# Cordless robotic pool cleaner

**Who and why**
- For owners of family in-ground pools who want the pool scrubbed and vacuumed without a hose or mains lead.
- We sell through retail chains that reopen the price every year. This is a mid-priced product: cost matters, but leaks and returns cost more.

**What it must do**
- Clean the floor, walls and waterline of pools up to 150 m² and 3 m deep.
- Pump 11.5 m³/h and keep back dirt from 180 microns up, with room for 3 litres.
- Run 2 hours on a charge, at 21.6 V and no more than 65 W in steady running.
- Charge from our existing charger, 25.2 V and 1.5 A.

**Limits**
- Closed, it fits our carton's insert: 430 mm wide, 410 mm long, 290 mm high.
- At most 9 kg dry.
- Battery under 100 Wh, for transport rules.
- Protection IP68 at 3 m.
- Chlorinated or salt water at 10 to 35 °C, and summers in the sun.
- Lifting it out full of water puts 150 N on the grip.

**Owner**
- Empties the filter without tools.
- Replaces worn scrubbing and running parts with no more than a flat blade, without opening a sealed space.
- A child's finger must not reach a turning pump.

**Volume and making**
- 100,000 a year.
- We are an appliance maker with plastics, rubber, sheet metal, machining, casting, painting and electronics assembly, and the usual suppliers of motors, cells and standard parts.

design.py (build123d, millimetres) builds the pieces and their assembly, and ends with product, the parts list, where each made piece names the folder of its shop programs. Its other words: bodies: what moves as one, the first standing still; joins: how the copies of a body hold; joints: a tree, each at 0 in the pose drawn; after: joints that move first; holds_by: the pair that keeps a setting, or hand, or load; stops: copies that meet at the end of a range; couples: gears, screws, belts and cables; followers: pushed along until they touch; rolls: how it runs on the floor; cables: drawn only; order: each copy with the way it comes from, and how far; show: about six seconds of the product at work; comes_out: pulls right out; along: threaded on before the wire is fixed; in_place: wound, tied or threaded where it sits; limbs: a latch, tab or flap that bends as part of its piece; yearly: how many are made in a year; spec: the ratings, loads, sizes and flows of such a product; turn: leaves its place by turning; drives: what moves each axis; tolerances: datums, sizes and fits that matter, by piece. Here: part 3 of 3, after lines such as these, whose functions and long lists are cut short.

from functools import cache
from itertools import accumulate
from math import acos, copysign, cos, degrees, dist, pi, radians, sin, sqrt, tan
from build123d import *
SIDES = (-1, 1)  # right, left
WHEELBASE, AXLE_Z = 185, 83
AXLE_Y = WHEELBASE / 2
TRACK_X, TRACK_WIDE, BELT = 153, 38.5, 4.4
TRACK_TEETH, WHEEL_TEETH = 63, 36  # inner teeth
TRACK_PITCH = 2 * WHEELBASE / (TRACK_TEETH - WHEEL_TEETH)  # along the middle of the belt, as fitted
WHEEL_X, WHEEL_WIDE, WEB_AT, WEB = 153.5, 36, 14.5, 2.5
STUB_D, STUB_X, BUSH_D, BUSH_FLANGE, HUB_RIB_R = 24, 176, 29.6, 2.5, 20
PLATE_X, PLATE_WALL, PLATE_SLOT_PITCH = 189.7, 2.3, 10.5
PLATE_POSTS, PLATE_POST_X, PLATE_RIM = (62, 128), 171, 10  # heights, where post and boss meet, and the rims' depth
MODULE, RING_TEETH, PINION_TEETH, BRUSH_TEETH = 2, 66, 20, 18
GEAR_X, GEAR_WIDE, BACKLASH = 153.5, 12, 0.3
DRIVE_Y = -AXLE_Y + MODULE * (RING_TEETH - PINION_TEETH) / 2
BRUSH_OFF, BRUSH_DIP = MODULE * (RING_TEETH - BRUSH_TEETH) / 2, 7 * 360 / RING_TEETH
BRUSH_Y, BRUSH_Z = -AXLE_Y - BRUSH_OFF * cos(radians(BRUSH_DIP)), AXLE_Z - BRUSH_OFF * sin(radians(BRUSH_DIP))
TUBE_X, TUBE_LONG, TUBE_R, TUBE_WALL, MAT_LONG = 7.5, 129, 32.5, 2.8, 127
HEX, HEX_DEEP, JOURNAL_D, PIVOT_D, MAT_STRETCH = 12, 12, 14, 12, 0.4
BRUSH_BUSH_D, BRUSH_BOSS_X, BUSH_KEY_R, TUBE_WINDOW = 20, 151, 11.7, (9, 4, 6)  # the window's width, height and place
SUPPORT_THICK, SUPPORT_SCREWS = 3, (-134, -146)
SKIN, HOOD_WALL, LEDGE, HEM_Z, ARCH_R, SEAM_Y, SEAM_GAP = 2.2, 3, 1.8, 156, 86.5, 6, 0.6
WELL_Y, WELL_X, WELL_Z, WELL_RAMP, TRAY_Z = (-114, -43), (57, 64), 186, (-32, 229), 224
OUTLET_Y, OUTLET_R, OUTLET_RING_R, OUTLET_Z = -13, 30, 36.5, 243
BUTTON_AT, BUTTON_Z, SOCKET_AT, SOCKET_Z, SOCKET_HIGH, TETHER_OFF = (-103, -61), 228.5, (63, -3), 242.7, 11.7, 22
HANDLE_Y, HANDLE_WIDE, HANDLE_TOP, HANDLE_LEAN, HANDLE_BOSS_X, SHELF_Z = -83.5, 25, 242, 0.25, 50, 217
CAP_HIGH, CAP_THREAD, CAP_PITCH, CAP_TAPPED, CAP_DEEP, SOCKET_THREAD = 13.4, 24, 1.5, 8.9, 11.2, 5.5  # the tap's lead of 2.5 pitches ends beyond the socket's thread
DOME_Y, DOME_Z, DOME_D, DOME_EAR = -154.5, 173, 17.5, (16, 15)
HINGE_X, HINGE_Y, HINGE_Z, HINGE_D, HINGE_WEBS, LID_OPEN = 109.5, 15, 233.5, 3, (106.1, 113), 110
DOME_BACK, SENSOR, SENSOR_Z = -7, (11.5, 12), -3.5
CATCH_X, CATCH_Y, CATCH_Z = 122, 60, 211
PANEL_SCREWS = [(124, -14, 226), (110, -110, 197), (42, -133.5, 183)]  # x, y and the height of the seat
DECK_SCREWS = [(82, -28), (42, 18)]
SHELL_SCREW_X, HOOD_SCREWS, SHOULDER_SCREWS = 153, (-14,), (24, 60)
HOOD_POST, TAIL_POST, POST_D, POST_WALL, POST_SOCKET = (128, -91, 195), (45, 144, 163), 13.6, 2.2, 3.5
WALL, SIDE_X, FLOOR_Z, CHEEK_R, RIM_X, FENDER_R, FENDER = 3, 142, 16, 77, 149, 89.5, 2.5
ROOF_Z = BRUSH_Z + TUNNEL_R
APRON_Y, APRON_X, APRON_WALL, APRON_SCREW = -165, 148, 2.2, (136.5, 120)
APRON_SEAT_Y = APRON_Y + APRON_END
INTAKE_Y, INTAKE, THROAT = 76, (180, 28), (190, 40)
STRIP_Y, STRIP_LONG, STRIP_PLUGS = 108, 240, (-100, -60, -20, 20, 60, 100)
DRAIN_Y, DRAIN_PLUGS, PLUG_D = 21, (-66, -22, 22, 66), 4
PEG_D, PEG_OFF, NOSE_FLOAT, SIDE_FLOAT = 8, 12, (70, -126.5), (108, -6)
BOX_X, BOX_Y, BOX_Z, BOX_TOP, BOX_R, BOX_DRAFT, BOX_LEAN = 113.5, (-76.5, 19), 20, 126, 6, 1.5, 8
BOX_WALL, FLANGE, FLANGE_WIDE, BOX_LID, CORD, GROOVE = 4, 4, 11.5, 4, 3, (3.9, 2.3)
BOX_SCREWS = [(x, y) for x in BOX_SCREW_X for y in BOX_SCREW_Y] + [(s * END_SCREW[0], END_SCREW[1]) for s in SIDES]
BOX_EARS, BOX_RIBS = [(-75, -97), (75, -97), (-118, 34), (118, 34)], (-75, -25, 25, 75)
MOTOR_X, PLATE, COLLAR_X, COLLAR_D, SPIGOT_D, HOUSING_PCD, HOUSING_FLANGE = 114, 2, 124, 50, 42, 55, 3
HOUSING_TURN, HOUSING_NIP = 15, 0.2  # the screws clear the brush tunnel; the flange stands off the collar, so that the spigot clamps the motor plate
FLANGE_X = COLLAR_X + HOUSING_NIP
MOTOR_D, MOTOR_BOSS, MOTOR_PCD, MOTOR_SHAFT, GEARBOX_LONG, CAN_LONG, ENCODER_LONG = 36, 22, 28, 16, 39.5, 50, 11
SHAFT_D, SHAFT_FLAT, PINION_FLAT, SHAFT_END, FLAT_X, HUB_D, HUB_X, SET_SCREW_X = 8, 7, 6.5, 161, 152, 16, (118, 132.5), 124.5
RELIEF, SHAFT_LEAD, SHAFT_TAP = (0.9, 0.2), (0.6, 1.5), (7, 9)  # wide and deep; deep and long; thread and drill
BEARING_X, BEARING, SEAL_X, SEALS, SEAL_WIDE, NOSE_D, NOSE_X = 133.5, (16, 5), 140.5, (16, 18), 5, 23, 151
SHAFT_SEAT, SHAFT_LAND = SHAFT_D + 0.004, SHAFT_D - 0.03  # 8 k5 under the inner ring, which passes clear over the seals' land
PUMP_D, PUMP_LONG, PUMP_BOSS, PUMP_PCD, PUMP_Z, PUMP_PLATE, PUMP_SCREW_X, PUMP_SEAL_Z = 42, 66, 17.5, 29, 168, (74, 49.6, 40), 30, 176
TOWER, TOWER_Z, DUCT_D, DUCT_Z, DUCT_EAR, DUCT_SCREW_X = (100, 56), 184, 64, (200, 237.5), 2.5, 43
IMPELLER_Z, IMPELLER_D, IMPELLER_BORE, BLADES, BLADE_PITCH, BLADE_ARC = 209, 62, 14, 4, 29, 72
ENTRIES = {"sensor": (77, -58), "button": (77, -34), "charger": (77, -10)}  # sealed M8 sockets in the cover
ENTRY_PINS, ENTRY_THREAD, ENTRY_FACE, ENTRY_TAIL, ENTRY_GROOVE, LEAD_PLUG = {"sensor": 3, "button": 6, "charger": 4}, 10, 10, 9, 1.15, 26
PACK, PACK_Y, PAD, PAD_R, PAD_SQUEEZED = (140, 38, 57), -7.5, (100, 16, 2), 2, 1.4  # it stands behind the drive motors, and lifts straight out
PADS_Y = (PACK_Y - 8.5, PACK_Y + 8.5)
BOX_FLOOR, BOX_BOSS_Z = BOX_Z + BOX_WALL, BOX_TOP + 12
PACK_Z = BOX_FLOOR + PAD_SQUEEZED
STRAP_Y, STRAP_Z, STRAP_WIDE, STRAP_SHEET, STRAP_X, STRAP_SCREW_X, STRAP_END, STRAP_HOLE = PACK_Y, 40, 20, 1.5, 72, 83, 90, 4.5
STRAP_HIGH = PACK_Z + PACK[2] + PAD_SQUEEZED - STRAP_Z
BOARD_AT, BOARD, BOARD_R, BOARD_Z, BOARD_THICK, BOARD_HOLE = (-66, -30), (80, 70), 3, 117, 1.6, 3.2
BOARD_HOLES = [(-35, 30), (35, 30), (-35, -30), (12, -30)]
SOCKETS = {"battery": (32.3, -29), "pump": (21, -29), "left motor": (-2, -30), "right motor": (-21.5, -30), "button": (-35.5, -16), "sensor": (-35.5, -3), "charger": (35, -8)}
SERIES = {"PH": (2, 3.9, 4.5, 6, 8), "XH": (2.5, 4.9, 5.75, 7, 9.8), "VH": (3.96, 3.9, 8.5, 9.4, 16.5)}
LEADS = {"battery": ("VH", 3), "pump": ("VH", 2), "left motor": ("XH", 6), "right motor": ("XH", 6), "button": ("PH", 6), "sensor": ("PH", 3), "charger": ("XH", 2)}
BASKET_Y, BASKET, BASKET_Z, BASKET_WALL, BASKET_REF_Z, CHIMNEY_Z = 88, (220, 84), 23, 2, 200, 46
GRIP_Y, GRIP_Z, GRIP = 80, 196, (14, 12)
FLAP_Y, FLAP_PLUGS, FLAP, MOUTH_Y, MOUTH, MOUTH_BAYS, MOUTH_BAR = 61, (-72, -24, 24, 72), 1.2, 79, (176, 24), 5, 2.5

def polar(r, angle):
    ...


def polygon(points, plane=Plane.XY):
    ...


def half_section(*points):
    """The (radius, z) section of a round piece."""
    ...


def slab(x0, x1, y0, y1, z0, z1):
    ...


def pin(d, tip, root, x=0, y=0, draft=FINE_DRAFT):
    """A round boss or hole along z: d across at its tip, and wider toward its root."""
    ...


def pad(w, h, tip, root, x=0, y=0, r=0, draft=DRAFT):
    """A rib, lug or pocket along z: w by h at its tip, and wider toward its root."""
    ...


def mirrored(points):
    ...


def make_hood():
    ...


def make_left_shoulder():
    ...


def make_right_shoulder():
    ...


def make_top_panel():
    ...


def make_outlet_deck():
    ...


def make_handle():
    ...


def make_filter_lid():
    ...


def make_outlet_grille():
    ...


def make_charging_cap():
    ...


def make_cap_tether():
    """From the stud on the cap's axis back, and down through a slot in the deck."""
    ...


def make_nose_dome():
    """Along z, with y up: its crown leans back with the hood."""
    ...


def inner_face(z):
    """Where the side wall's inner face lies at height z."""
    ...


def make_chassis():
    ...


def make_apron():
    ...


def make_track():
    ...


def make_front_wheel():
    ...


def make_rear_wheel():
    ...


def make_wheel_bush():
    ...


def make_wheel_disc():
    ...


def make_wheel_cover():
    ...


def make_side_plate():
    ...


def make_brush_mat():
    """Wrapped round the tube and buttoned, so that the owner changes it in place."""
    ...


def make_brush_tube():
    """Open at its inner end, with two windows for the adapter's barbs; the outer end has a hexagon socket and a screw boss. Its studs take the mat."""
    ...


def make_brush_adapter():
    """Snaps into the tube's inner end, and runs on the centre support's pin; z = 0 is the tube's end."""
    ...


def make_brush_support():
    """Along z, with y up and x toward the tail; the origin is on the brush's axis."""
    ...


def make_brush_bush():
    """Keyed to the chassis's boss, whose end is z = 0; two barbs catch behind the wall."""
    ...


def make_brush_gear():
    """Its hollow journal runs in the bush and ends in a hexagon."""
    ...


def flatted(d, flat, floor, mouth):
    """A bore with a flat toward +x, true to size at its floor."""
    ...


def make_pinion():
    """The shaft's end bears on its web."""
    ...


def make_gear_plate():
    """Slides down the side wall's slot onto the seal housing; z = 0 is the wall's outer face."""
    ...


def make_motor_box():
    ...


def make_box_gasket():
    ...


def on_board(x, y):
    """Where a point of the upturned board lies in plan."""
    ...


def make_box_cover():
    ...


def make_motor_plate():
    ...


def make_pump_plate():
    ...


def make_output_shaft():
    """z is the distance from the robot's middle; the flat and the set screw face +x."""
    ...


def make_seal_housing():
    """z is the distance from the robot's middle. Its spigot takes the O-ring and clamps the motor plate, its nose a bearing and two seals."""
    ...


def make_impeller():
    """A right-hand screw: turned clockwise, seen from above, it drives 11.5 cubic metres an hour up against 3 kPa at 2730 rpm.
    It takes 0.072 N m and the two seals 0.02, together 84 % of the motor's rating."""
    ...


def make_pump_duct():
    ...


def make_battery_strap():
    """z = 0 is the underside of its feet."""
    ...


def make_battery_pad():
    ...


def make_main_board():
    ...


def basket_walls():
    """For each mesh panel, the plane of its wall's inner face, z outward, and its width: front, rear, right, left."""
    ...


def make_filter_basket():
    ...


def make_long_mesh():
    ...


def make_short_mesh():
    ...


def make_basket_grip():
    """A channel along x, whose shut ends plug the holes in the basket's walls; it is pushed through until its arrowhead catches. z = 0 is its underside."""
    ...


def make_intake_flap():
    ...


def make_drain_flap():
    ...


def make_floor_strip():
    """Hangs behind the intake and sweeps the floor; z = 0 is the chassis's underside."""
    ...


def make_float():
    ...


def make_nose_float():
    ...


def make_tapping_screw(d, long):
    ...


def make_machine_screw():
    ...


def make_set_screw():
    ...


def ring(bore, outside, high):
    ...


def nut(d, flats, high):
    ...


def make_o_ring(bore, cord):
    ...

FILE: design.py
def make_shaft_seal(outside):
    """The open side, with the garter spring, faces the water at +z; the room between two seals is packed with waterproof grease. Its rubber case is 0.2 over the size drawn."""
    r, h, w = SHAFT_D / 2, (outside - SHAFT_D) / 2, SEAL_WIDE
    case = [(0.93, 0), (1, 0.1), (1, 0.9), (0.93, 1), (0.76, 1), (0.72, 0.95), (0.72, 0.28)]
    lip = [(0.3, 0.28), (0.25, 0.42), (0.3, 0.56), (0.4, 0.62), (0.4, 0.8), (0.3, 0.95), (0.23, 0.95), (-0.04, 0.72), (0.2, 0.28), (0.22, 0)]
    with BuildPart() as seal:
        revolve(half_section(*((r + a * h, b * w) for a, b in case), *((r + a * w, b * w) for a, b in lip)), Axis.Z)
    return seal.part


def motor_face(d, long, boss, high, pcd):
    """A round case under z = 0, with a centring boss, a bore for its shaft and four holes M3."""
    with BuildPart() as case:
        revolve(half_section((0, -long), (d / 2 - 0.5, -long), (d / 2, 0.5 - long), (d / 2, -0.5), (d / 2 - 0.5, 0), (boss / 2, 0), (boss / 2, high), (0, high)), Axis.Z)
        add(pin(SHAFT_D + 0.1, -14, high + 1, draft=0), mode=Mode.SUBTRACT)
        with PolarLocations(pcd / 2, 4, 45):
            add(pin(3, -7, 0, draft=0), mode=Mode.SUBTRACT)
    return case.part


def motor_shaft(end, flat):
    with BuildPart() as shaft:
        revolve(half_section((0, -14), (SHAFT_D / 2, -14), (SHAFT_D / 2, end - 1), (SHAFT_D / 2 - 0.5, end), (0, end)), Axis.Z)
        add(slab(SHAFT_FLAT - SHAFT_D / 2, SHAFT_D, -SHAFT_D, SHAFT_D, end - flat, end), mode=Mode.SUBTRACT)
    return shaft.part


def make_drive_gearbox():
    return motor_face(MOTOR_D, GEARBOX_LONG, MOTOR_BOSS, 2.5, MOTOR_PCD)


def make_drive_motor():
    """The can behind the gearbox, the Hall encoder under its cap, and a six-way socket toward +x."""
    end = -GEARBOX_LONG - CAN_LONG
    with BuildPart() as motor:
        revolve(half_section((0, -GEARBOX_LONG), (17.9, -GEARBOX_LONG), (17.9, end + 1), (16.9, end), (16, end), (16, end - ENCODER_LONG), (0, end - ENCODER_LONG)), Axis.Z)
        add(slab(10, 16.2, -7.5, 7.5, end - 8, end - 3))
        add(slab(13, 17, -6.5, 6.5, end - 7.3, end - 3.7), mode=Mode.SUBTRACT)
    return motor.part


def make_drive_motor_shaft():
    return motor_shaft(MOTOR_SHAFT, 12)


def make_pump_motor():
    with BuildPart() as motor:
        add(motor_face(PUMP_D, PUMP_LONG, PUMP_BOSS, 5, PUMP_PCD))
        add(pin(14, -PUMP_LONG - 3, -PUMP_LONG, draft=0))
        add(slab(-PUMP_D / 2 + 3, -PUMP_D / 2 + 10, -4, 4, -PUMP_LONG - 5, -PUMP_LONG + 1))  # two-way socket
    return motor.part


def make_pump_motor_shaft():
    end = IMPELLER_Z + IMPELLER_BORE - PUMP_Z
    with BuildPart() as shaft:
        add(motor_shaft(end, IMPELLER_BORE + 0.5))
        add(pin(3, end - 7, end, draft=0), mode=Mode.SUBTRACT)
    return shaft.part


def make_battery_pack():
    """Two bundles of six 18650 cells, end to end, and their protection board in a sleeve."""
    with BuildPart() as pack:
        with BuildSketch(Plane.YZ):
            with Locations((0, PACK[2] / 2)):
                RectangleRounded(PACK[1], PACK[2], 3)
        extrude(amount=PACK[0] / 2, both=True)
    return pack.part


def header_size(series, ways):
    pitch, more, wide, high, _ = SERIES[series]
    return (ways - 1) * pitch + more, wide, high


def make_header(series, ways):
    """The shroud on the board; its one window keys the plug and takes its catch."""
    long, wide, high = header_size(series, ways)
    with BuildPart() as header:
        add(pad(long, wide, high, 0, draft=0))
        add([pad(long - 1.2, wide - 1.2, high, 1.8, draft=0), slab(-1.6, 1.6, 0, wide, 1.8, high - 1.5)], mode=Mode.SUBTRACT)
    return header.part


def make_plug(series, ways):
    long, wide, high = header_size(series, ways)
    side, top = wide / 2 - 0.7, SERIES[series][-1]
    with BuildPart() as plug:
        add([pad(long - 1.4, wide - 1.4, top, 1.8, draft=0), pad(long, wide - 1.4, top, top - 1, draft=0)])
        extrude(polygon([(side - 0.2, high - 3.2), (side + 0.5, high - 1.9), (side + 0.5, high - 1.55), (side - 0.2, high - 1.55)], Plane.YZ), 1.4, both=True)
    return plug.part


def make_desiccant_bag():
    with BuildPart() as bag:
        Box(50, 24, 8, align=(Align.CENTER, Align.CENTER, Align.MIN))
        fillet(bag.edges().group_by(Axis.Z)[-1], 3)
    return bag.part


def make_lead_socket():
    """An M8 socket for rear mounting, M10 x 0.75 in the wall; z = 0 is the seat of its flange, which has a groove for the O-ring."""
    r = ENTRY_THREAD / 2
    groove = [(r + 2, 0), (r + 2, -ENTRY_GROOVE), (r, -ENTRY_GROOVE)]
    with BuildPart() as socket:
        revolve(half_section((0, -ENTRY_TAIL), (4.5, -ENTRY_TAIL), (4.5, -3), (8, -3), (8, 0), *groove, (r, ENTRY_FACE), (4, ENTRY_FACE), (4, ENTRY_FACE - 7), (0, ENTRY_FACE - 7)), Axis.Z)
    return socket.part


def make_lead_plug():
    """A keyed M8 plug moulded onto its lead; it passes the holes and nuts of button and charging socket. z = 0 is its shoulder."""
    with BuildPart() as plug:
        revolve(half_section((0, -6.5), (3.6, -6.5), (4, -6.1), (4, 0), (5, 0), (5, 4.5), (4.6, 5), (4.6, 17), (3, LEAD_PLUG), (0, LEAD_PLUG)), Axis.Z)
    return plug.part


def make_hinge_pin():
    """ISO 8746, 3 x 10: a ridge stands up on both sides of each of its three grooves, and bites into the hole."""
    r = HINGE_D / 2
    with BuildPart() as part:
        with BuildSketch():
            Circle(r)
            for turn in (-17, 17):
                with PolarLocations(r - 0.11, 3, turn):
                    Circle(0.21)
            with PolarLocations(r, 3):
                Rectangle(0.6, 0.6, rotation=45, mode=Mode.SUBTRACT)
        extrude(amount=-9.1)
        revolve(half_section((0, -10), (r - 0.36, -10), (r - 0.03, -9.1), (0, -9.1)), Axis.Z)
        revolve(half_section((0, 0), (2.6, 0), (2.2, 1), (1.2, 1.6), (0, 1.8)), Axis.Z)
    return part.part


def make_button_body():
    with BuildPart() as body:
        revolve(half_section((0, -20), (8.5, -20), (8.5, -12), (9.5, -12), (9.5, 0), (13.7, 0), (13.7, 1.4), (13, 2), (12.1, 2), (12.1, 0.4), (7.1, 0.4), (7.1, -5.5), (0, -5.5)), Axis.Z)
    return body.part


def make_button_cap():
    with BuildPart() as cap:
        revolve(half_section((0, -4), (7, -4), (7, 1.9), (12, 1.9), (12, 3), (11.2, 3.6), (0, 3.8)), Axis.Z)
    return cap.part


def make_charging_socket():
    """Thread M24 x 1.5 for the cap, a groove for its O-ring, two pins in a keyed well, and M16 x 1.5 behind."""
    with BuildPart() as socket:
        groove = [(10.3, SOCKET_HIGH), (10.3, SOCKET_HIGH - 1.5), (7.7, SOCKET_HIGH - 1.5), (7.7, SOCKET_HIGH)]
        revolve(half_section((0, -20), (6, -20), (6, -10), (8, -10), (8, 0), (CAP_THREAD / 2, 0), (CAP_THREAD / 2, SOCKET_THREAD), (11.1, SOCKET_THREAD), (11.1, SOCKET_HIGH), *groove, (0, SOCKET_HIGH)), Axis.Z)
        add(flatted(12, 10.5, 1, SOCKET_HIGH + 1), mode=Mode.SUBTRACT)
        add([pin(2, 8, 0.5, 0, s * 2.5, 0) for s in SIDES])
    return socket.part


def make_wall_sensor():
    """An infrared emitter and receiver side by side, potted in a barrel; z = 0 is its face."""
    with BuildPart() as sensor:
        add(pin(SENSOR[0], 0, -SENSOR[1], draft=0))
        add([pin(4, -1, 1, s * 2.8, 0, 0) for s in SIDES], mode=Mode.SUBTRACT)
    return sensor.part


# Places


def side(s, x, y=0, z=AXLE_Z, turn=None):
    """On side s, with the piece's z outward; its x is turned up from the tail by turn, or else its y is up."""
    return Location(Plane((s * x, y, z), (0, *polar(1, 90 - 90 * s if turn is None else turn)), (s, 0, 0)))


def upturned(x, y, z):
    return Pos(x, y, z) * Rot(180, 0, 0)


def round_about(pcd):
    """Four places on a bolt circle."""
    return [Pos(*polar(pcd / 2, 45 + 90 * k)) for k in range(4)]


def socket_place(lead):
    """Under the board; the connectors on its two ends stand across it."""
    x, y = SOCKETS[lead]
    return upturned(*on_board(x, y), BOARD_Z) * Rot(0, 0, 90 * (abs(x) > BOARD[0] / 2 - 6))


AXLES = [(s, t * AXLE_Y) for t in SIDES for s in SIDES]  # front right, front left, rear right, rear left
BRUSH_TURN = 180 + BRUSH_DIP
GEAR_TURN = BRUSH_TURN + 360 / BRUSH_TEETH
SEAM_TURN = GEAR_TURN + 30
BOX_LID_TOP, STRAP_TOP = BOX_TOP + BOX_LID, STRAP_Z + STRAP_HIGH
CAP_Z, DOME = SOCKET_Z + 0.5, Location(Plane((0, DOME_Y, DOME_Z), (1, 0, 0), (0, -1, 0)))

if __name__ == "__main__":
    screw_29, screw_35, screw_42 = make_tapping_screw(2.9, 9.5), make_tapping_screw(3.5, 13), make_tapping_screw(4.2, 16)
    plate_screw, screw_m3, set_screw = make_tapping_screw(4.2, 45), make_machine_screw(), make_set_screw()
    track, front_wheel, rear_wheel, wheel_bush, wheel_disc, wheel_cover = make_track(), make_front_wheel(), make_rear_wheel(), make_wheel_bush(), make_wheel_disc(), make_wheel_cover()
    side_plate, gear_plate, pinion, side_float, nose_float, battery_pad = make_side_plate(), make_gear_plate(), make_pinion(), make_float(), make_nose_float(), make_battery_pad()
    brush_tube, brush_adapter, brush_mat, brush_bush, brush_gear = make_brush_tube(), make_brush_adapter(), make_brush_mat(), make_brush_bush(), make_brush_gear()
    gearbox, drive_motor, drive_shaft, motor_plate, output_shaft = make_drive_gearbox(), make_drive_motor(), make_drive_motor_shaft(), make_motor_plate(), make_output_shaft()
    seal_housing, housing_ring, hinge_pin = make_seal_housing(), make_o_ring(SPIGOT_D, 2), make_hinge_pin()
    lead_ring, lead_nut = make_o_ring(ENTRY_THREAD, 1.5), nut(ENTRY_THREAD, 12, 2.5)
    inner_seal, outer_seal = make_shaft_seal(SEALS[0]), make_shaft_seal(SEALS[1])
    inner_ring, outer_ring, long_mesh, short_mesh = ring(SHAFT_D, 10.6, BEARING[1]), ring(11, *BEARING), make_long_mesh(), make_short_mesh()
    drive = lambda s, x: side(s, x, DRIVE_Y, turn=0)

    brush = lambda s, x, turn=BRUSH_TURN: side(s, x, BRUSH_Y, BRUSH_Z, turn)
    pump = lambda z: Pos(0, OUTLET_Y, z)
    entry = lambda lead, z=0: Pos(*ENTRIES[lead], BOX_TOP + z)

    assembly = Compound(children=[
        Location() * make_chassis(),  # Chassis-1
        Location() * make_apron(),  # Apron-1
        *[Pos(s * APRON_SCREW[0], APRON_SEAT_Y, APRON_SCREW[1]) * Rot(90, 0, 0) * screw_35 for s in SIDES],  # Apron screw
        *[side(s, PLATE_X) * side_plate for s in SIDES],  # Side plate
        *[side(-s, -inner_face(z - 4), 0, z) * plate_screw for s in SIDES for z in PLATE_POSTS],  # Side plate screw
        *[Pos(x, y, BOX_BOSS_Z) * Rot(0, 0, 90) * side_float for x, y in mirrored([SIDE_FLOAT])],  # Float
        *[Pos(x, y, ROOF_Z + WALL) * nose_float for x, y in mirrored([NOSE_FLOAT])],  # Nose float
        Pos(0, DRAIN_Y, FLOOR_Z) * make_drain_flap(),  # Drain flap-1
        Pos(0, STRIP_Y, FLOOR_Z) * make_floor_strip(),  # Floor strip-1

        *[side(s, TRACK_X, turn=180) * track for s in SIDES],  # Track
        *[side(s, WHEEL_X, -AXLE_Y, turn=180) * front_wheel for s in SIDES],  # Front wheel
        *[side(s, WHEEL_X, AXLE_Y, turn=180 / WHEEL_TEETH) * rear_wheel for s in SIDES],  # Rear wheel
        *[side(s, SIDE_X, y) * wheel_bush for s, y in AXLES],  # Wheel bush
        *[side(s, STUB_X, y) * wheel_disc for s, y in AXLES],  # Wheel disc
        *[side(s, STUB_X + 2.5, y) * screw_42 for s, y in AXLES],  # Wheel screw
        *[side(s, WHEEL_X + WHEEL_WIDE, y) * wheel_cover for s, y in AXLES],  # Wheel cover

        side(1, 0, BRUSH_Y, BRUSH_Z) * make_brush_support(),  # Brush support-1
        *[Pos(0, y, ROOF_Z + WALL) * screw_35 for y in SUPPORT_SCREWS],  # Support screw
        *[brush(s, TUBE_X, SEAM_TURN) * brush_tube for s in SIDES],  # Brush tube
        *[brush(s, TUBE_X, SEAM_TURN) * brush_adapter for s in SIDES],  # Brush adapter
        *[brush(s, TUBE_X, SEAM_TURN) * brush_mat for s in SIDES],  # Brush mat
        *[brush(s, BRUSH_BOSS_X) * brush_bush for s in SIDES],  # Brush bush
        *[brush(s, GEAR_X, GEAR_TURN) * brush_gear for s in SIDES],  # Brush gear
        *[brush(s, TUBE_X + TUBE_LONG - HEX_DEEP + 2.5) * screw_42 for s in SIDES],  # Brush screw

        Location() * make_motor_box(),  # Motor box-1
        Pos(0, 0, BOX_TOP - GROOVE[1] / 2) * make_box_gasket(),  # Box gasket-1
        Location() * make_box_cover(),  # Box cover-1
        *[upturned(x, y, BOX_TOP - FLANGE) * screw_35 for x, y in BOX_SCREWS],  # Cover screw
        *[Pos(x, y, BOX_LID_TOP) * screw_35 for x, y in BOX_EARS],  # Box screw
        entry("sensor") * make_lead_socket(),  # Sensor lead socket-1
        entry("sensor", ENTRY_FACE) * make_lead_plug(),  # Sensor lead plug-1
        entry("button") * make_lead_socket(),  # Button lead socket-1
        entry("button", ENTRY_FACE) * make_lead_plug(),  # Button lead plug-1
        entry("charger") * make_lead_socket(),  # Charger lead socket-1
        entry("charger", ENTRY_FACE) * make_lead_plug(),  # Charger lead plug-1
        *[entry(lead, -ENTRY_GROOVE / 2) * lead_ring for lead in ENTRIES],  # Lead O-ring
        *[entry(lead, BOX_LID + 2.5) * lead_nut for lead in ENTRIES],  # Lead nut
        Pos(0, PACK_Y, PACK_Z) * make_battery_pack(),  # Battery pack-1
        *[place * battery_pad for place in (*(Pos(0, y, BOX_FLOOR) for y in PADS_Y), upturned(0, STRAP_Y, STRAP_TOP))],  # Battery pad
        Pos(0, STRAP_Y, STRAP_Z) * make_battery_strap(),  # Battery strap-1
        *[Pos(s * STRAP_SCREW_X, STRAP_Y, STRAP_Z + STRAP_SHEET) * screw_35 for s in SIDES],  # Strap screw
        Pos(0, -44, BOX_FLOOR) * make_desiccant_bag(),  # Desiccant bag-1
        upturned(*BOARD_AT, BOARD_Z + BOARD_THICK) * make_main_board(),  # Main board-1
        *[upturned(*on_board(*hole), BOARD_Z) * screw_29 for hole in BOARD_HOLES],  # Board screw
        socket_place("battery") * make_header(*LEADS["battery"]),  # Battery header-1
        socket_place("battery") * make_plug(*LEADS["battery"]),  # Battery plug-1
        socket_place("pump") * make_header(*LEADS["pump"]),  # Pump header-1
        socket_place("pump") * make_plug(*LEADS["pump"]),  # Pump plug-1
        socket_place("left motor") * make_header(*LEADS["left motor"]),  # Left motor header-1
        socket_place("left motor") * make_plug(*LEADS["left motor"]),  # Left motor plug-1
        socket_place("right motor") * make_header(*LEADS["right motor"]),  # Right motor header-1
        socket_place("right motor") * make_plug(*LEADS["right motor"]),  # Right motor plug-1
        socket_place("button") * make_header(*LEADS["button"]),  # Button header-1
        socket_place("button") * make_plug(*LEADS["button"]),  # Button plug-1
        socket_place("sensor") * make_header(*LEADS["sensor"]),  # Sensor header-1
        socket_place("sensor") * make_plug(*LEADS["sensor"]),  # Sensor plug-1
        socket_place("charger") * make_header(*LEADS["charger"]),  # Charger header-1
        socket_place("charger") * make_plug(*LEADS["charger"]),  # Charger plug-1

        *[drive(s, MOTOR_X) * gearbox for s in SIDES],  # Drive gearbox
        *[side(s, MOTOR_X, DRIVE_Y, turn=90) * drive_motor for s in SIDES],  # Drive motor
        *[drive(s, MOTOR_X) * drive_shaft for s in SIDES],  # Drive motor shaft
        *[drive(s, MOTOR_X) * motor_plate for s in SIDES],  # Motor plate
        *[drive(s, MOTOR_X + PLATE) * place * screw_m3 for s in SIDES for place in round_about(MOTOR_PCD)],  # Motor screw
        *[drive(s, 0) * output_shaft for s in SIDES],  # Output shaft
        *[drive(s, SET_SCREW_X) * Pos(HUB_D / 2, 0) * Rot(0, 90, 0) * set_screw for s in SIDES],  # Set screw
        *[side(s, 0, DRIVE_Y, turn=HOUSING_TURN) * seal_housing for s in SIDES],  # Seal housing
        *[drive(s, COLLAR_X - 1.35) * housing_ring for s in SIDES],  # Housing O-ring
        *[side(s, FLANGE_X + HOUSING_FLANGE, DRIVE_Y, turn=HOUSING_TURN) * place * screw_35 for s in SIDES for place in round_about(HOUSING_PCD)],  # Housing screw
        *[drive(s, BEARING_X) * outer_ring for s in SIDES],  # Bearing outer ring
        *[drive(s, BEARING_X) * inner_ring for s in SIDES],  # Bearing inner ring
        *[place * inner_seal for place in (*(drive(s, SEAL_X) for s in SIDES), pump(PUMP_SEAL_Z))],  # Inner shaft seal
        *[place * Pos(0, 0, SEAL_WIDE) * outer_seal for place in (*(drive(s, SEAL_X) for s in SIDES), pump(PUMP_SEAL_Z))],  # Outer shaft seal
        *[side(s, SIDE_X, DRIVE_Y) * gear_plate for s in SIDES],  # Gear plate
        *[drive(s, GEAR_X) * pinion for s in SIDES],  # Pinion
        *[drive(s, SHAFT_END + 2.5) * screw_m3 for s in SIDES],  # Pinion screw, thread lock

        pump(PUMP_Z) * make_pump_motor(),  # Pump motor-1
        pump(PUMP_Z) * make_pump_motor_shaft(),  # Pump motor shaft-1
        pump(PUMP_Z) * make_pump_plate(),  # Pump plate-1
        *[pump(PUMP_Z + PLATE) * place * screw_m3 for place in round_about(PUMP_PCD)],  # Pump motor screw
        *[upturned(s * PUMP_SCREW_X, OUTLET_Y, PUMP_Z) * screw_35 for s in SIDES],  # Pump plate screw
        pump(IMPELLER_Z) * make_impeller(),  # Impeller-1
        pump(IMPELLER_Z + IMPELLER_BORE + 2.5) * screw_m3,  # Impeller screw, thread lock-1
        pump(DUCT_Z[0]) * make_pump_duct(),  # Pump duct-1
        *[Pos(s * DUCT_SCREW_X, OUTLET_Y, DUCT_Z[0] + DUCT_EAR) * screw_35 for s in SIDES],  # Duct screw

        Location() * make_filter_basket(),  # Filter basket-1
        *[Location(plane) * long_mesh for plane, _ in basket_walls()[:2]],  # Long filter mesh
        *[Location(plane) * short_mesh for plane, _ in basket_walls()[2:]],  # Short filter mesh
        Pos(0, GRIP_Y, GRIP_Z) * make_basket_grip(),  # Basket grip-1
        Pos(0, FLAP_Y, CHIMNEY_Z) * Rot(0, 180, 0) * make_intake_flap(),  # Intake flap-1

        Location() * make_hood(),  # Hood-1
        Location() * make_right_shoulder(),  # Right shoulder-1
        Location() * make_left_shoulder(),  # Left shoulder-1
        *[upturned(s * SHELL_SCREW_X, y, AXLE_Z + FENDER_R - 0.06) * screw_35 for s in SIDES for y in HOOD_SCREWS + SHOULDER_SCREWS],  # Shell screw
        *[upturned(x, y, top - WALL) * screw_35 for x, y, top in mirrored([HOOD_POST, TAIL_POST])],  # Post screw
        DOME * make_nose_dome(),  # Nose dome-1
        DOME * Pos(0, 0, SENSOR_Z) * make_wall_sensor(),  # Wall sensor-1
        *[upturned(s * DOME_EAR[0], DOME_Y + DOME_EAR[1], DOME_Z - 1.55) * screw_29 for s in SIDES],  # Dome screw
        Location() * make_top_panel(),  # Top panel-1
        *[upturned(x, y, z - 2) * screw_35 for x, y, z in mirrored(PANEL_SCREWS)],  # Panel screw
        Location() * make_handle(),  # Handle-1
        *[upturned(s * HANDLE_BOSS_X, HANDLE_Y, SHELF_Z - SKIN) * screw_42 for s in SIDES],  # Handle screw
        Pos(*BUTTON_AT, BUTTON_Z) * make_button_body(),  # Power button body-1
        Pos(*BUTTON_AT, BUTTON_Z) * make_button_cap(),  # Power button cap-1
        Pos(*BUTTON_AT, BUTTON_Z - SKIN) * nut(19, 22, 3),  # Power button nut-1
        Location() * make_filter_lid(),  # Filter lid-1
        *[side(s, HINGE_WEBS[1] + 1.55, HINGE_Y, HINGE_Z) * hinge_pin for s in SIDES],  # Hinge pin
        Location() * make_outlet_deck(),  # Outlet deck-1
        *[upturned(x, y, TRAY_Z - SKIN) * screw_35 for x, y in mirrored(DECK_SCREWS)],  # Deck screw
        pump(OUTLET_Z) * make_outlet_grille(),  # Outlet grille-1
        Pos(*SOCKET_AT, SOCKET_Z) * make_charging_socket(),  # Charging socket-1
        Pos(*SOCKET_AT, SOCKET_Z - 2) * nut(16, 20, 4),  # Socket nut-1
        Pos(*SOCKET_AT, SOCKET_Z + SOCKET_HIGH - 0.75) * make_o_ring(16, 2),  # Socket O-ring-1
        Pos(*SOCKET_AT, CAP_Z) * make_charging_cap(),  # Charging cap-1
        Pos(*SOCKET_AT, CAP_Z + CAP_HIGH + 0.1) * make_cap_tether(),  # Cap tether-1
    ])


# The product


def made(name, material, finish, **more):
    return {name: {"folder": name.lower().replace(" ", "_"), "material": material, "finish": finish, **more}}


def screws(size, *names, locked=False):
    return {f"{name} screw" + ", thread lock" * locked: {"bought": size, "material": "stainless steel 316", "finish": "stainless steel"} for name in names}


def thread(male, d, pitch, z0, z1, x=0, y=0):
    return {"male": male, "d": d, "pitch": pitch, "from": [x, y, z0], "to": [x, y, z1]}


def face_threads(pcd):
    return [thread(False, 3, 0.5, 0, -7, *polar(pcd / 2, 45 + 90 * k)) for k in range(4)]


def copies(name, first, last=None):
    return [f"{name}-{k}" for k in range(first, (last or first) + 1)]


def put(names, way=None, travel=30):
    return {"put": [names] if isinstance(names, str) else names, **({"from": way, "travel": travel} if way else {})}


def group(name, *steps):
    return {"group": name, "steps": list(steps)}


def cable(d, colour, *points):
    """Each point is (x, y, z), with the cable's direction after it where that is fixed."""
    spots = [Vector(*point[:3]) for point in points]
    ways = [point[3] if point[3:] else list((spots[k + 1] - spots[k - 1]).normalized()) for k, point in enumerate(points)]
    return {"d": d, "finish": f"{colour} rubber", "through": [["frame", list(spot), way] for spot, way in zip(spots, ways)]}


def plug_end(lead, shift=0):
    x, y = on_board(*SOCKETS[lead])
    return x + shift * SERIES[LEADS[lead][0]][0], y, BOARD_Z - SERIES[LEADS[lead][0]][-1], UP


def over_entry(lead):
    return *ENTRIES[lead], BOX_TOP + ENTRY_FACE + LEAD_PLUG, DOWN


def under_entry(lead):
    return *ENTRIES[lead], BOX_TOP - ENTRY_TAIL, DOWN


UP, DOWN, FRONT, REAR, LEFT, RIGHT = [0, 0, 1], [0, 0, -1], [0, -1, 0], [0, 1, 0], [1, 0, 0], [-1, 0, 0]
HANDS = [("right", 1, -1), ("left", 2, 1)]  # name, copy, side
BLACK, GLOSS, GREY, RUBBER, WHITE = "#26262a plastic", "#1c1c20 plastic", "#74767e paint", "#1a1a1c rubber", "#eeeeea plastic"
GEARMOTOR = "planetary gear motor 36 mm, 24 V, 130 rpm, 1 N m, 0.8 A, Hall encoder, suppressed"  # the usual face; ordered with the short can and a shaft of 16
PUMP_MOTOR = "DC motor 42 mm, 24 V, 35 W, 3100 rpm, 0.11 N m, two ball bearings, suppressed"
BUTTON = "sealed push button 19 mm, momentary, 1 A, RGB lamp, IP68, potted lead"
SOCKET = "sealed charging socket M16, two plated pins, 30 V 3 A, IP68, potted lead"
HEADERS, PLUGS = ([f"{lead.capitalize()} {half}-1" for lead in LEADS] for half in ("header", "plug"))
LEAD_SOCKETS, LEAD_PLUGS = ([f"{lead.capitalize()} lead {half}-1" for lead in ENTRIES] for half in ("socket", "plug"))
MESHES = [*copies("Long filter mesh", 1, 2), *copies("Short filter mesh", 1, 2)]
ENCODER_X = MOTOR_X - GEARBOX_LONG - CAN_LONG - ENCODER_LONG / 2
PINION_RATIO, BRUSH_RATIO = RING_TEETH / PINION_TEETH, RING_TEETH / BRUSH_TEETH


def drive_unit(hand, k, s):
    """The steps that put one motor and its sealed shaft into the box. The bearing is pressed on first, by its inner ring, with the shaft's hub on the anvil."""
    out = [s, 0, 0]
    return [
        group(f"{hand} shaft", put(f"Output shaft-{k}"), put([f"Bearing outer ring-{k}", f"Bearing inner ring-{k}"], out)),
        group(f"{hand} motor", put([f"Drive gearbox-{k}", f"Drive motor-{k}", f"Drive motor shaft-{k}"]), put(f"Motor plate-{k}", out), put(copies("Motor screw", 4 * k - 3, 4 * k), out), put(f"@{hand} shaft", out), put(f"Set screw-{k}", REAR, 10)),
        put(f"@{hand} motor", out, 125),
        group(f"{hand} housing", put(f"Seal housing-{k}"), put(f"Inner shaft seal-{k}", out), put(f"Outer shaft seal-{k}", out)),
        put(f"Housing O-ring-{k}", out, 45),
        put(f"@{hand} housing", out, 50),
        put(copies("Housing screw", 4 * k - 3, 4 * k), out),
    ]


def brush_half(hand, k, s):
    return [group(f"{hand} brush", put(f"Brush tube-{k}"), put(f"Brush adapter-{k}", [-s, 0, 0])), put(f"@{hand} brush", [s, 0, 0])]


def running_gear(hand, k, s):
    both = lambda name: [f"{name}-{k}", f"{name}-{k + 2}"]
    steps = [f"Brush bush-{k}", f"Brush gear-{k}", f"Brush screw-{k}", f"Pinion-{k}", f"Pinion screw, thread lock-{k}", both("Wheel bush"), [f"Front wheel-{k}", f"Rear wheel-{k}"], both("Wheel disc"), both("Wheel screw"), f"Track-{k}", both("Wheel cover")]
    return [put(names, [s, 0, 0], 60) for names in steps]


def hinge(name, y, z, x):
    return {"name": name, "type": "hinge", "on": "frame", "moves": name, "at": [x, y, z], "axis": [1, 0, 0]}


product = {
    "name": "Cordless tracked underwater robot for cleaning pools",
    "yearly": 100000,
    "pieces": {
        **made("Chassis", "ASA", BLACK), **made("Apron", "ASA", GLOSS), **made("Side plate", "ASA", BLACK), **made("Gear plate", "ABS", BLACK),
        **made("Hood", "ABS", GREY), **made("Right shoulder", "ABS", GREY), **made("Left shoulder", "ABS", GREY),
        **made("Top panel", "ASA", GLOSS), **made("Outlet deck", "ASA", GLOSS), **made("Filter lid", "ASA", GLOSS), **made("Handle", "ASA-PC", GLOSS),
        **made("Outlet grille", "ASA", "#2fd3a8 plastic"), **made("Nose dome", "PC", "#101014 plastic"),
        **made("Charging cap", "PA6", BLACK, threads=[thread(False, CAP_THREAD, CAP_PITCH, 0, CAP_TAPPED)]), **made("Cap tether", "TPE", RUBBER),
        **made("Track", "rubber EPDM", RUBBER), **made("Front wheel", "acetal (POM)", BLACK), **made("Rear wheel", "acetal (POM)", BLACK),
        **made("Wheel bush", "HDPE", WHITE), **made("Wheel disc", "acetal (POM)", WHITE), **made("Wheel cover", "ASA", "#38383d plastic"),
        **made("Pinion", "acetal (POM)", WHITE), **made("Brush gear", "acetal (POM)", WHITE), **made("Brush bush", "HDPE", WHITE),
        **made("Brush tube", "ABS", BLACK), **made("Brush adapter", "ABS", BLACK), **made("Brush support", "acetal (POM)", BLACK), **made("Brush mat", "TPE", RUBBER),
        **made("Motor box", "PC-ABS V0", BLACK), **made("Box cover", "PC-ABS V0", BLACK), **made("Box gasket", "silicone", "#d9573b rubber"),
        **made("Seal housing", "PP-GF30", BLACK), **made("Impeller", "PP-GF30", BLACK), **made("Pump duct", "ABS", BLACK),
        **made("Motor plate", "galvanised steel DX51D", "zinc steel"), **made("Pump plate", "aluminium 5052-H32", "aluminium"), **made("Battery strap", "galvanised steel DX51D", "zinc steel"),
        **made("Output shaft", "stainless steel 316", "stainless steel", threads=[thread(False, 3, 0.5, SHAFT_END, SHAFT_END - SHAFT_TAP[0]), {"male": False, "d": 4, "pitch": 0.7, "from": [HUB_D / 2, 0, SET_SCREW_X], "to": [SHAFT_D / 2, 0, SET_SCREW_X]}]),
        **made("Battery pad", "foam", "#3a3a3a rubber"), **made("Main board", "FR4", "green"), **made("Float", "foam", WHITE), **made("Nose float", "foam", WHITE),
        **made("Filter basket", "PP", "#9aa0a6 plastic"), **made("Basket grip", "PP", "#9aa0a6 plastic"),
        **made("Long filter mesh", "fabric", WHITE), **made("Short filter mesh", "fabric", WHITE),
        **made("Intake flap", "silicone", "#d8dadc rubber"), **made("Drain flap", "rubber EPDM", RUBBER), **made("Floor strip", "TPE", RUBBER),
        "Drive gearbox": {"bought": GEARMOTOR, "material": "steel and zinc", "finish": "steel", "grams": 182, "threads": face_threads(MOTOR_PCD)},
        "Drive motor": {"bought": GEARMOTOR, "material": "zinc steel", "finish": "grey zinc steel", "grams": 210},
        "Drive motor shaft": {"bought": GEARMOTOR, "material": "stainless steel 420", "finish": "stainless steel", "grams": 11},
        "Pump motor": {"bought": PUMP_MOTOR, "material": "zinc steel", "finish": "grey zinc steel", "grams": 390, "threads": face_threads(PUMP_PCD)},
        "Pump motor shaft": {"bought": PUMP_MOTOR, "material": "stainless steel 316", "finish": "stainless steel", "grams": 28, "threads": [thread(False, 3, 0.5, IMPELLER_Z + IMPELLER_BORE - PUMP_Z, IMPELLER_Z + IMPELLER_BORE - PUMP_Z - 7)]},
        "Battery pack": {"bought": "lithium-ion battery pack 6S2P 18650, 21.6 V 4.6 Ah 99 Wh, with protection board, fuse and thermistor", "material": "cells in a PVC sleeve", "finish": "#2f6fd0 plastic", "grams": 620},
        "Desiccant bag": {"bought": "silica gel bag 10 g, self-adhesive", "material": "paper", "finish": "#c9a46a plastic", "grams": 10},
        "Power button body": {"bought": BUTTON, "material": "PC", "finish": BLACK, "grams": 9, "threads": [thread(True, 19, 1, 0, -12)]},
        "Power button cap": {"bought": BUTTON, "material": "PC", "finish": GLOSS, "grams": 2},
        "Power button nut": {"bought": BUTTON, "material": "PA6", "finish": BLACK, "grams": 1, "threads": [thread(False, 19, 1, 0, -3)]},
        "Charging socket": {"bought": SOCKET, "material": "PA6", "finish": BLACK, "grams": 12, "threads": [thread(True, 16, 1.5, 0, -10), thread(True, CAP_THREAD, CAP_PITCH, 0, SOCKET_THREAD)]},
        "Socket nut": {"bought": "nylon locknut M16 x 1.5", "material": "PA6", "finish": BLACK, "grams": 1, "threads": [thread(False, 16, 1.5, 0, -4)]},
        "Wall sensor": {"bought": "infrared proximity sensor 3.3 V 20 mA, potted, IP68", "material": "PC", "finish": BLACK, "grams": 3},
        **{f"{lead.capitalize()} {half}": {"bought": f"JST {series} {half}, {ways} ways", "material": "PA6", "finish": WHITE, "grams": 0.5} for lead, (series, ways) in LEADS.items() for half in ("header", "plug")},
        **{f"{lead.capitalize()} lead socket": {"bought": f"sealed circular connector M8, {pins} pins, rear mount, 30 V, IP68, potted lead", "material": "stainless steel 316", "finish": "stainless steel", "grams": 6, "threads": [thread(True, ENTRY_THREAD, 0.75, 0, ENTRY_FACE), thread(False, 8, 1, ENTRY_FACE, ENTRY_FACE - 7)]} for lead, pins in ENTRY_PINS.items()},
        **{f"{lead.capitalize()} lead plug": {"bought": f"sealed circular cable plug M8, {pins} pins, moulded, 30 V, IP68", "material": "TPU and stainless steel 316", "finish": BLACK, "grams": 5, "threads": [thread(True, 8, 1, 0, -6.5)]} for lead, pins in ENTRY_PINS.items()},
        "Lead nut": {"bought": "panel nut M10 x 0.75", "material": "stainless steel 316", "finish": "stainless steel", "grams": 1, "threads": [thread(False, ENTRY_THREAD, 0.75, 0, -2.5)]},
        "Lead O-ring": {"bought": "ORING 10x1.5", "material": "rubber EPDM"},
        "Hinge pin": {"bought": "grooved pin 3 x 10, round head, ISO 8746", "material": "stainless steel 316", "finish": "stainless steel", "grams": 0.7},
        **{f"{name} shaft seal": {"bought": f"rotary shaft seal 8 x {d} x 5, FKM, stainless garter spring, greased", "material": "rubber FKM", "finish": "black rubber", "grams": 2} for name, d in zip(("Inner", "Outer"), SEALS)},
        "Bearing inner ring": {"bought": "BEARING 688"}, "Bearing outer ring": {"bought": "BEARING 688"},
        "Housing O-ring": {"bought": "ORING 42x2", "material": "rubber EPDM"}, "Socket O-ring": {"bought": "ORING 16x2", "material": "rubber EPDM"},
        **screws("TAPPING 2.9x9.5", "Board", "Dome"),
        **screws("TAPPING 3.5x13", "Apron", "Support", "Cover", "Box", "Strap", "Housing", "Pump plate", "Duct", "Shell", "Post", "Panel", "Deck"),
        **screws("TAPPING 4.2x16", "Wheel", "Brush", "Handle"), **screws("TAPPING 4.2x45", "Side plate"),
        **screws("ISO7045 M3x8", "Motor", "Pump motor"), **screws("ISO7045 M3x8", "Pinion", "Impeller", locked=True), **screws("ISO4026 M4x5", "Set"),  # all with thread lock; every screw with a head, tapping or not, is ordered with a slot across its cross
    },
    "tolerances": {"Output shaft": {"features": [{"at": [SHAFT_SEAT / 2, 0, BEARING_X + BEARING[1] / 2], "size": "js5"}]}},
    "bodies": {
        "frame": ["Chassis-1"],
        **{f"{hand} front wheel": [f"Front wheel-{k}", f"Wheel cover-{k}"] for hand, k, s in HANDS},
        **{f"{hand} rear wheel": [f"Rear wheel-{k}", f"Wheel cover-{k + 2}"] for hand, k, s in HANDS},
        **{f"{hand} pinion": [f"{name}-{k}" for name in ("Pinion", "Pinion screw, thread lock", "Output shaft", "Set screw", "Drive motor shaft", "Bearing inner ring")] for hand, k, s in HANDS},
        **{f"{hand} brush": [f"Brush {name}-{k}" for name in ("tube", "adapter", "mat", "gear", "screw")] for hand, k, s in HANDS},
        "impeller": ["Impeller-1", "Impeller screw, thread lock-1", "Pump motor shaft-1"],
        "lid": ["Filter lid-1", *copies("Hinge pin", 1, 2)],
        "basket": ["Filter basket-1", "Basket grip-1", "Intake flap-1", *MESHES],
        "button": ["Power button cap-1"],
    },
    "joins": [
        *([f"Hinge pin-{k}", "Filter lid-1", "press"] for k in (1, 2)),
        *([f"Bearing inner ring-{k}", f"Output shaft-{k}", "press"] for k in (1, 2)),
        *([f"Brush mat-{k}", f"Brush tube-{k}", "snap"] for k in (1, 2)),
        *([f"Brush adapter-{k}", f"Brush tube-{k}", "snap"] for k in (1, 2)), *([f"Brush bush-{k}", "Chassis-1", "snap"] for k in (1, 2)),
        *([f"Float-{k}", "Box cover-1", "press"] for k in (1, 2)), *([f"Nose float-{k}", "Chassis-1", "press"] for k in (1, 2)),
        *([f"{name} shaft seal-{k}", seat, "press"] for name in ("Inner", "Outer") for k, seat in enumerate(("Seal housing-1", "Seal housing-2", "Box cover-1"), 1)),
        *([f"Wheel cover-{k + more}", f"{wheel}-{k}", "snap"] for k in (1, 2) for wheel, more in (("Front wheel", 0), ("Rear wheel", 2))),
        *(["Filter basket-1", mesh, "overmould"] for mesh in MESHES),  # the frame's melt runs into the polyester weave
        ["Basket grip-1", "Filter basket-1", "snap"], ["Intake flap-1", "Filter basket-1", "snap"], ["Drain flap-1", "Chassis-1", "snap"], ["Floor strip-1", "Chassis-1", "snap"],
        ["Outlet grille-1", "Outlet deck-1", "snap"], ["Cap tether-1", "Charging cap-1", "snap"], ["Cap tether-1", "Outlet deck-1", "snap"],
        *([header, "Main board-1", "solder"] for header in HEADERS), *([plug, header, "snap"] for plug, header in zip(PLUGS, HEADERS)),
        ["Wall sensor-1", "Nose dome-1", "glue"], ["Desiccant bag-1", "Motor box-1", "glue"],
        ["Battery pad-1", "Motor box-1", "glue"], ["Battery pad-2", "Motor box-1", "glue"], ["Battery pad-3", "Battery strap-1", "glue"],
    ],
    "joints": [
        *(hinge(f"{hand} front wheel", -AXLE_Y, AXLE_Z, s * STUB_X) for hand, k, s in HANDS),
        *(hinge(f"{hand} rear wheel", AXLE_Y, AXLE_Z, s * STUB_X) for hand, k, s in HANDS),
        *(hinge(f"{hand} pinion", DRIVE_Y, AXLE_Z, s * BEARING_X) for hand, k, s in HANDS),
        *(hinge(f"{hand} brush", BRUSH_Y, BRUSH_Z, s * SIDE_X) for hand, k, s in HANDS),
        {"name": "impeller", "type": "hinge", "on": "frame", "moves": "impeller", "at": [0, OUTLET_Y, PUMP_Z], "axis": DOWN},
        {**hinge("lid", HINGE_Y, HINGE_Z, 0), "range": [0, LID_OPEN], "holds_by": ["left catch", "Left shoulder-1"]},
        {"name": "basket", "type": "slide", "on": "frame", "moves": "basket", "at": [0, BASKET_Y, BASKET_Z], "axis": UP, "range": [0, 220], "comes_out": True, "holds_by": "hand", "after": {"lid": LID_OPEN}},
        {"name": "button", "type": "slide", "on": "frame", "moves": "button", "at": [*BUTTON_AT, BUTTON_Z], "axis": DOWN, "range": [0, 1.5]},
    ],
    "stops": [{"joint": "lid", "at": LID_OPEN, "between": ["Filter lid-1", "Top panel-1"]}, {"joint": "basket", "at": 0, "between": ["Filter basket-1", "Chassis-1"]}],
    "couples": [
        *({"follows": f"{hand} pinion", "drive": f"{hand} front wheel", "ratio": PINION_RATIO, "between": [f"Pinion-{k}", f"Front wheel-{k}"]} for hand, k, s in HANDS),
        *({"follows": f"{hand} brush", "drive": f"{hand} front wheel", "ratio": BRUSH_RATIO, "between": [f"Brush gear-{k}", f"Front wheel-{k}"]} for hand, k, s in HANDS),
        *({"follows": f"{hand} rear wheel", "drive": f"{hand} front wheel", "between": [f"Rear wheel-{k}", f"Front wheel-{k}"], "belt": f"Track-{k}"} for hand, k, s in HANDS),
    ],
    "followers": [{"joint": f"{hand} catch", "between": [f"{hand} catch", f"{hand.capitalize()} shoulder-1"], "toward": -1} for hand, k, s in HANDS],  # a pull on the lid cams them back
    "limbs": [
        *({"name": f"{hand} catch", "of": "Filter lid-1", "box": [[s * CATCH_X - 3, CATCH_Y - 6.5, CATCH_Z - 6], [s * CATCH_X + 3, CATCH_Y + 6.5, 228]], "at": [s * (CATCH_X - 1.3), CATCH_Y, 228], "axis": [0, s, 0], "range": [0, 5]} for hand, k, s in HANDS),
        {"name": "intake flap", "of": "Intake flap-1", "box": [[-100, 4.5, -3], [100, 42, 1]], "at": [0, FLAP_Y + 4.5, CHIMNEY_Z + FLAP / 2], "axis": [1, 0, 0], "range": [0, 60]},
        {"name": "drain flap", "of": "Drain flap-1", "box": [[-90, 4.5, -3], [90, 30, 1]], "at": [0, DRAIN_Y + 4.5, FLOOR_Z - FLAP / 2], "axis": [-1, 0, 0], "range": [0, 35]},
    ],
    "rolls": {"along": FRONT, "wheels": []},
    "drives": [
        *({"joint": f"{hand} front wheel", "by": [f"Drive motor-{k}", f"Drive motor shaft-{k}"], "rated": 3, "peak": 6, "speed": 200} for hand, k, s in HANDS),
        {"joint": "impeller", "by": ["Pump motor-1", "Pump motor shaft-1"], "rated": 0.11, "peak": 0.19, "speed": 16400},
    ],

    # Rails. Battery: 21.6 V (25.2 V full), 2.05 A in use (pump 1.6, each drive 0.2, controller 0.05) and 6.3 A for the seconds before a stall is cut off, from the pack's protection board through J1 and a 5 A fuse.
    # 3.3 V, 0.6 A: from the board's step-down converter; switched for encoders, wall sensor and lamp. Charge: 25.2 V, 1.5 A, through J2, a 2 A fuse and a switch that the controller closes from 0 to 45 C.
    # Right and left drive motor with Hall encoder: bridges U3 and U4, limited to 1.5 A, six-core leads on J3 and J4. Pump motor: bridge U5, limited to 3.3 A, two wires on J5.
    # Power button and its lamp: controller pins, six-core lead on J6; a press stops all three bridges. Wall sensor: analogue input, three-core lead on J7.
    # The pack's thermistor: analogue input, middle wire of J1. There are no brakes or fans.
    # The leads of charging socket, button and wall sensor plug into sealed sockets in the box's cover. Their loops let the top be lifted by 150 while plugged in,
    # and those of battery and drive motors the cover by 100. Cables
    "cables": [
        *(cable(d, colour, (PACK[0] / 2, y, 60, LEFT), (94, y, 75, UP), (70, y, 90, RIGHT), (0, y, 90, RIGHT), (4 * k - 25, y - 2, 90), plug_end("battery", k)) for k, y, d, colour in ((1, 4.5, 2, "black"), (0, 7, 1.2, "white"), (-1, 9.5, 2, "red"))),
        *(cable(2, colour, (6.5 - PUMP_D / 2, OUTLET_Y + 2 * k, PUMP_Z - PUMP_LONG - 5, DOWN), (-24, 2 * k - 11.5, 88), (-36, 2 * k - 7.5, 88.5), plug_end("pump", k / 2)) for k, colour in ((-1, "red"), (1, "black"))),
        cable(3.5, "grey", (ENCODER_X, DRIVE_Y, AXLE_Z + 13, UP), (28, -43, 113), (45, -31, 113), (45, -20, 99), (24, -19, 90, RIGHT), (-25, -19, 90, RIGHT), (-56, -11, 91), plug_end("left motor")),
        cable(3.5, "grey", (-ENCODER_X, DRIVE_Y, AXLE_Z + 13, UP), (-7, -51, 110), (5, -56, 96, DOWN), (5, -56, 66, DOWN), (5, -43.5, 53.5, REAR), (4, -32, 70, UP), (-14, -26, 85.5, RIGHT), (-68, -23, 85, RIGHT), (-85, -10, 91), plug_end("right motor")),
        cable(4, "black", (*SOCKET_AT, SOCKET_Z - 20, DOWN), (59, 12, 196), (57, 35, 165, DOWN), (58, 2, 136, FRONT), (59, -33, 164, UP), (68, -21.5, 179), over_entry("charger")),
        cable(4, "black", (*BUTTON_AT, BUTTON_Z - 20, DOWN), (-100, -68, 168), (-74, -92, 147), (-42, -72, 145), (-15, -52, 145), (20, -54, 148), (44, -55, 168), (63, -47, 178), over_entry("button")),
        cable(3.5, "black", (0, DOME_Y - SENSOR_Z + SENSOR[1], DOME_Z, REAR), (-3, -110, 172), (-27, -92, 168), (-47, -72, 166, REAR), (-26, -53, 164, LEFT), (5, -70, 163), (40, -88, 165), (66, -76, 178), over_entry("sensor")),
        cable(4, "black", under_entry("charger"), (66, -17, 96), (44, -23.5, 90, RIGHT), (-14, -23.5, 91, RIGHT), plug_end("charger")),
        cable(4, "black", under_entry("button"), (67, -30, 100), (44, -28, 92, RIGHT), (-76, -28, 91, RIGHT), (-96, -20, 95), plug_end("button")),
        cable(3.5, "black", under_entry("sensor"), (54, -64, 100), (-15, -65, 102, RIGHT), (-48, -53, 107), (-68, -38, 102.5), (-88, -29, 96), plug_end("sensor")),
    ],
    "order": [
        put("Chassis-1"),
        *(step for hand, k, s in HANDS for step in (put(f"Side plate-{k}", [s, 0, 0]), put(copies("Side plate screw", 2 * k - 1, 2 * k), [-s, 0, 0], 50))),
        put(["Drain flap-1", "Floor strip-1"], DOWN),
        group("brush", put("Brush support-1"), *(step for hand in HANDS for step in brush_half(*hand))),
        put("@brush", DOWN, 110), put(copies("Support screw", 1, 2), UP),
        group(
            "motor unit",
            put("Motor box-1"), put([*copies("Battery pad", 1, 2), "Desiccant bag-1"], UP, 110),
            *(step for hand in HANDS for step in drive_unit(*hand)),
            put("Battery pack-1", UP, 110), group("strap", put("Battery strap-1"), put("Battery pad-3", DOWN, 50)), put("@strap", UP, 100), put(copies("Strap screw", 1, 2), UP, 110),
            put("Box gasket-1", UP),
            group(
                "cover",
                put("Box cover-1"), put("Inner shaft seal-3", UP), put("Outer shaft seal-3", UP), put(copies("Lead O-ring", 1, 3), DOWN), put(LEAD_SOCKETS, DOWN), put(copies("Lead nut", 1, 3), UP),
                group("pump", put(["Pump motor-1", "Pump motor shaft-1"]), put("Pump plate-1", UP, 105), put(copies("Pump motor screw", 1, 4), UP)),
                put("@pump", DOWN, 110), put(copies("Pump plate screw", 1, 2), DOWN, 60),
                group("board", put("Main board-1"), put(HEADERS, DOWN)), put("@board", DOWN), put(copies("Board screw", 1, 4), DOWN), put(PLUGS, DOWN),  # those of battery and drive motors go in with the cover stood on edge behind the box
                put("Impeller-1", UP), put("Impeller screw, thread lock-1", UP), put("Pump duct-1", UP, 40), put(copies("Duct screw", 1, 2), UP, 50),
            ),
            put("@cover", UP, 50), put(copies("Cover screw", 1, len(BOX_SCREWS)), DOWN),
        ),
        put("@motor unit", UP, 185), put(copies("Box screw", 1, 4), UP), put(copies("Gear plate", 1, 2), UP, 100),
        put("Apron-1", FRONT), put(copies("Apron screw", 1, 2), FRONT),
        put(LEAD_PLUGS, UP), put([*copies("Float", 1, 2), *copies("Nose float", 1, 2)], UP, 70),  # the top stands on its nose ahead of the chassis while its three leads are plugged in
        group(
            "top",
            put("Hood-1"), group("dome", put("Nose dome-1"), put("Wall sensor-1", REAR)), put("@dome", REAR), put(copies("Dome screw", 1, 2), DOWN),
            group(
                "panel",
                put("Top panel-1"), put("Handle-1", UP), put(copies("Handle screw", 1, 2), DOWN, 50),
                put(["Power button body-1", "Power button cap-1"], UP), put("Power button nut-1", DOWN),
                group("deck", put("Outlet deck-1"), put("Outlet grille-1", UP), put("Charging socket-1", UP), put("Socket nut-1", DOWN), put("Socket O-ring-1", UP), put("Charging cap-1", UP), put("Cap tether-1", UP)),
                put("@deck", UP), put(copies("Deck screw", 1, 4), DOWN),
            ),
            put("@panel", UP, 70), put(copies("Panel screw", 1, 6), DOWN),
        ),
        put("@top", UP, 100), put(copies("Post screw", 1, 2), DOWN, 125),
        group("basket", put(MESHES), put("Filter basket-1", DOWN, 215), put("Intake flap-1", UP, 200), put("Basket grip-1", LEFT, 240)),
        put("@basket", UP, 220),
        {"put": ["Filter lid-1"], "turn": {"at": [0, HINGE_Y, HINGE_Z], "axis": LEFT, "angle": 5}, "path": [[0, 22, 2], [0, 0, 60]]}, *(put(f"Hinge pin-{k}", [s, 0, 0]) for hand, k, s in HANDS),
        put("Right shoulder-1", RIGHT, 170), put("Left shoulder-1", LEFT, 170), put(copies("Post screw", 3, 4), DOWN, 145), put(copies("Shell screw", 1, 6), DOWN, 20),
        *(step for hand in HANDS for step in running_gear(*hand)),
        {"put": copies("Brush mat", 1, 2), "in_place": "wound"},  # fed round the tube as the brush is turned, and buttoned
    ],
    "show": [
        {"move": {"button": 1.5}, "seconds": 0.3}, {"move": {"button": 0}, "seconds": 0.2},
        {"move": {"left front wheel": 360, "right front wheel": 360, "roll": WHEEL_TEETH * TRACK_PITCH, "impeller": 2880, "intake flap": 50}, "seconds": 2.5, "steady": True},
        {"move": {"intake flap": 0, "drain flap": 30}, "seconds": 0.4},
        {"move": {"lid": LID_OPEN}, "seconds": 1}, {"move": {"basket": 220}, "seconds": 1.4},
    ],
    "spec": {
        "size": [390, 360, 260], "grams": 8000, "volts": 21.6, "watts": 65, "run_hours": 2, "ip": 68, "depth_m": 3,
        "loads": [{"on": "Handle-1", "newtons": 150, "way": UP, "at": [0, HANDLE_Y, HANDLE_TOP - 7]}],  # lifted out full of water
        "flows": [{"of": "water", "bar": 0.03, "in": [0, INTAKE_Y, FLOOR_Z + 2], "out": [12.3, OUTLET_Y, OUTLET_Z - 2], "open": {"intake flap": 60}}],
    },
}
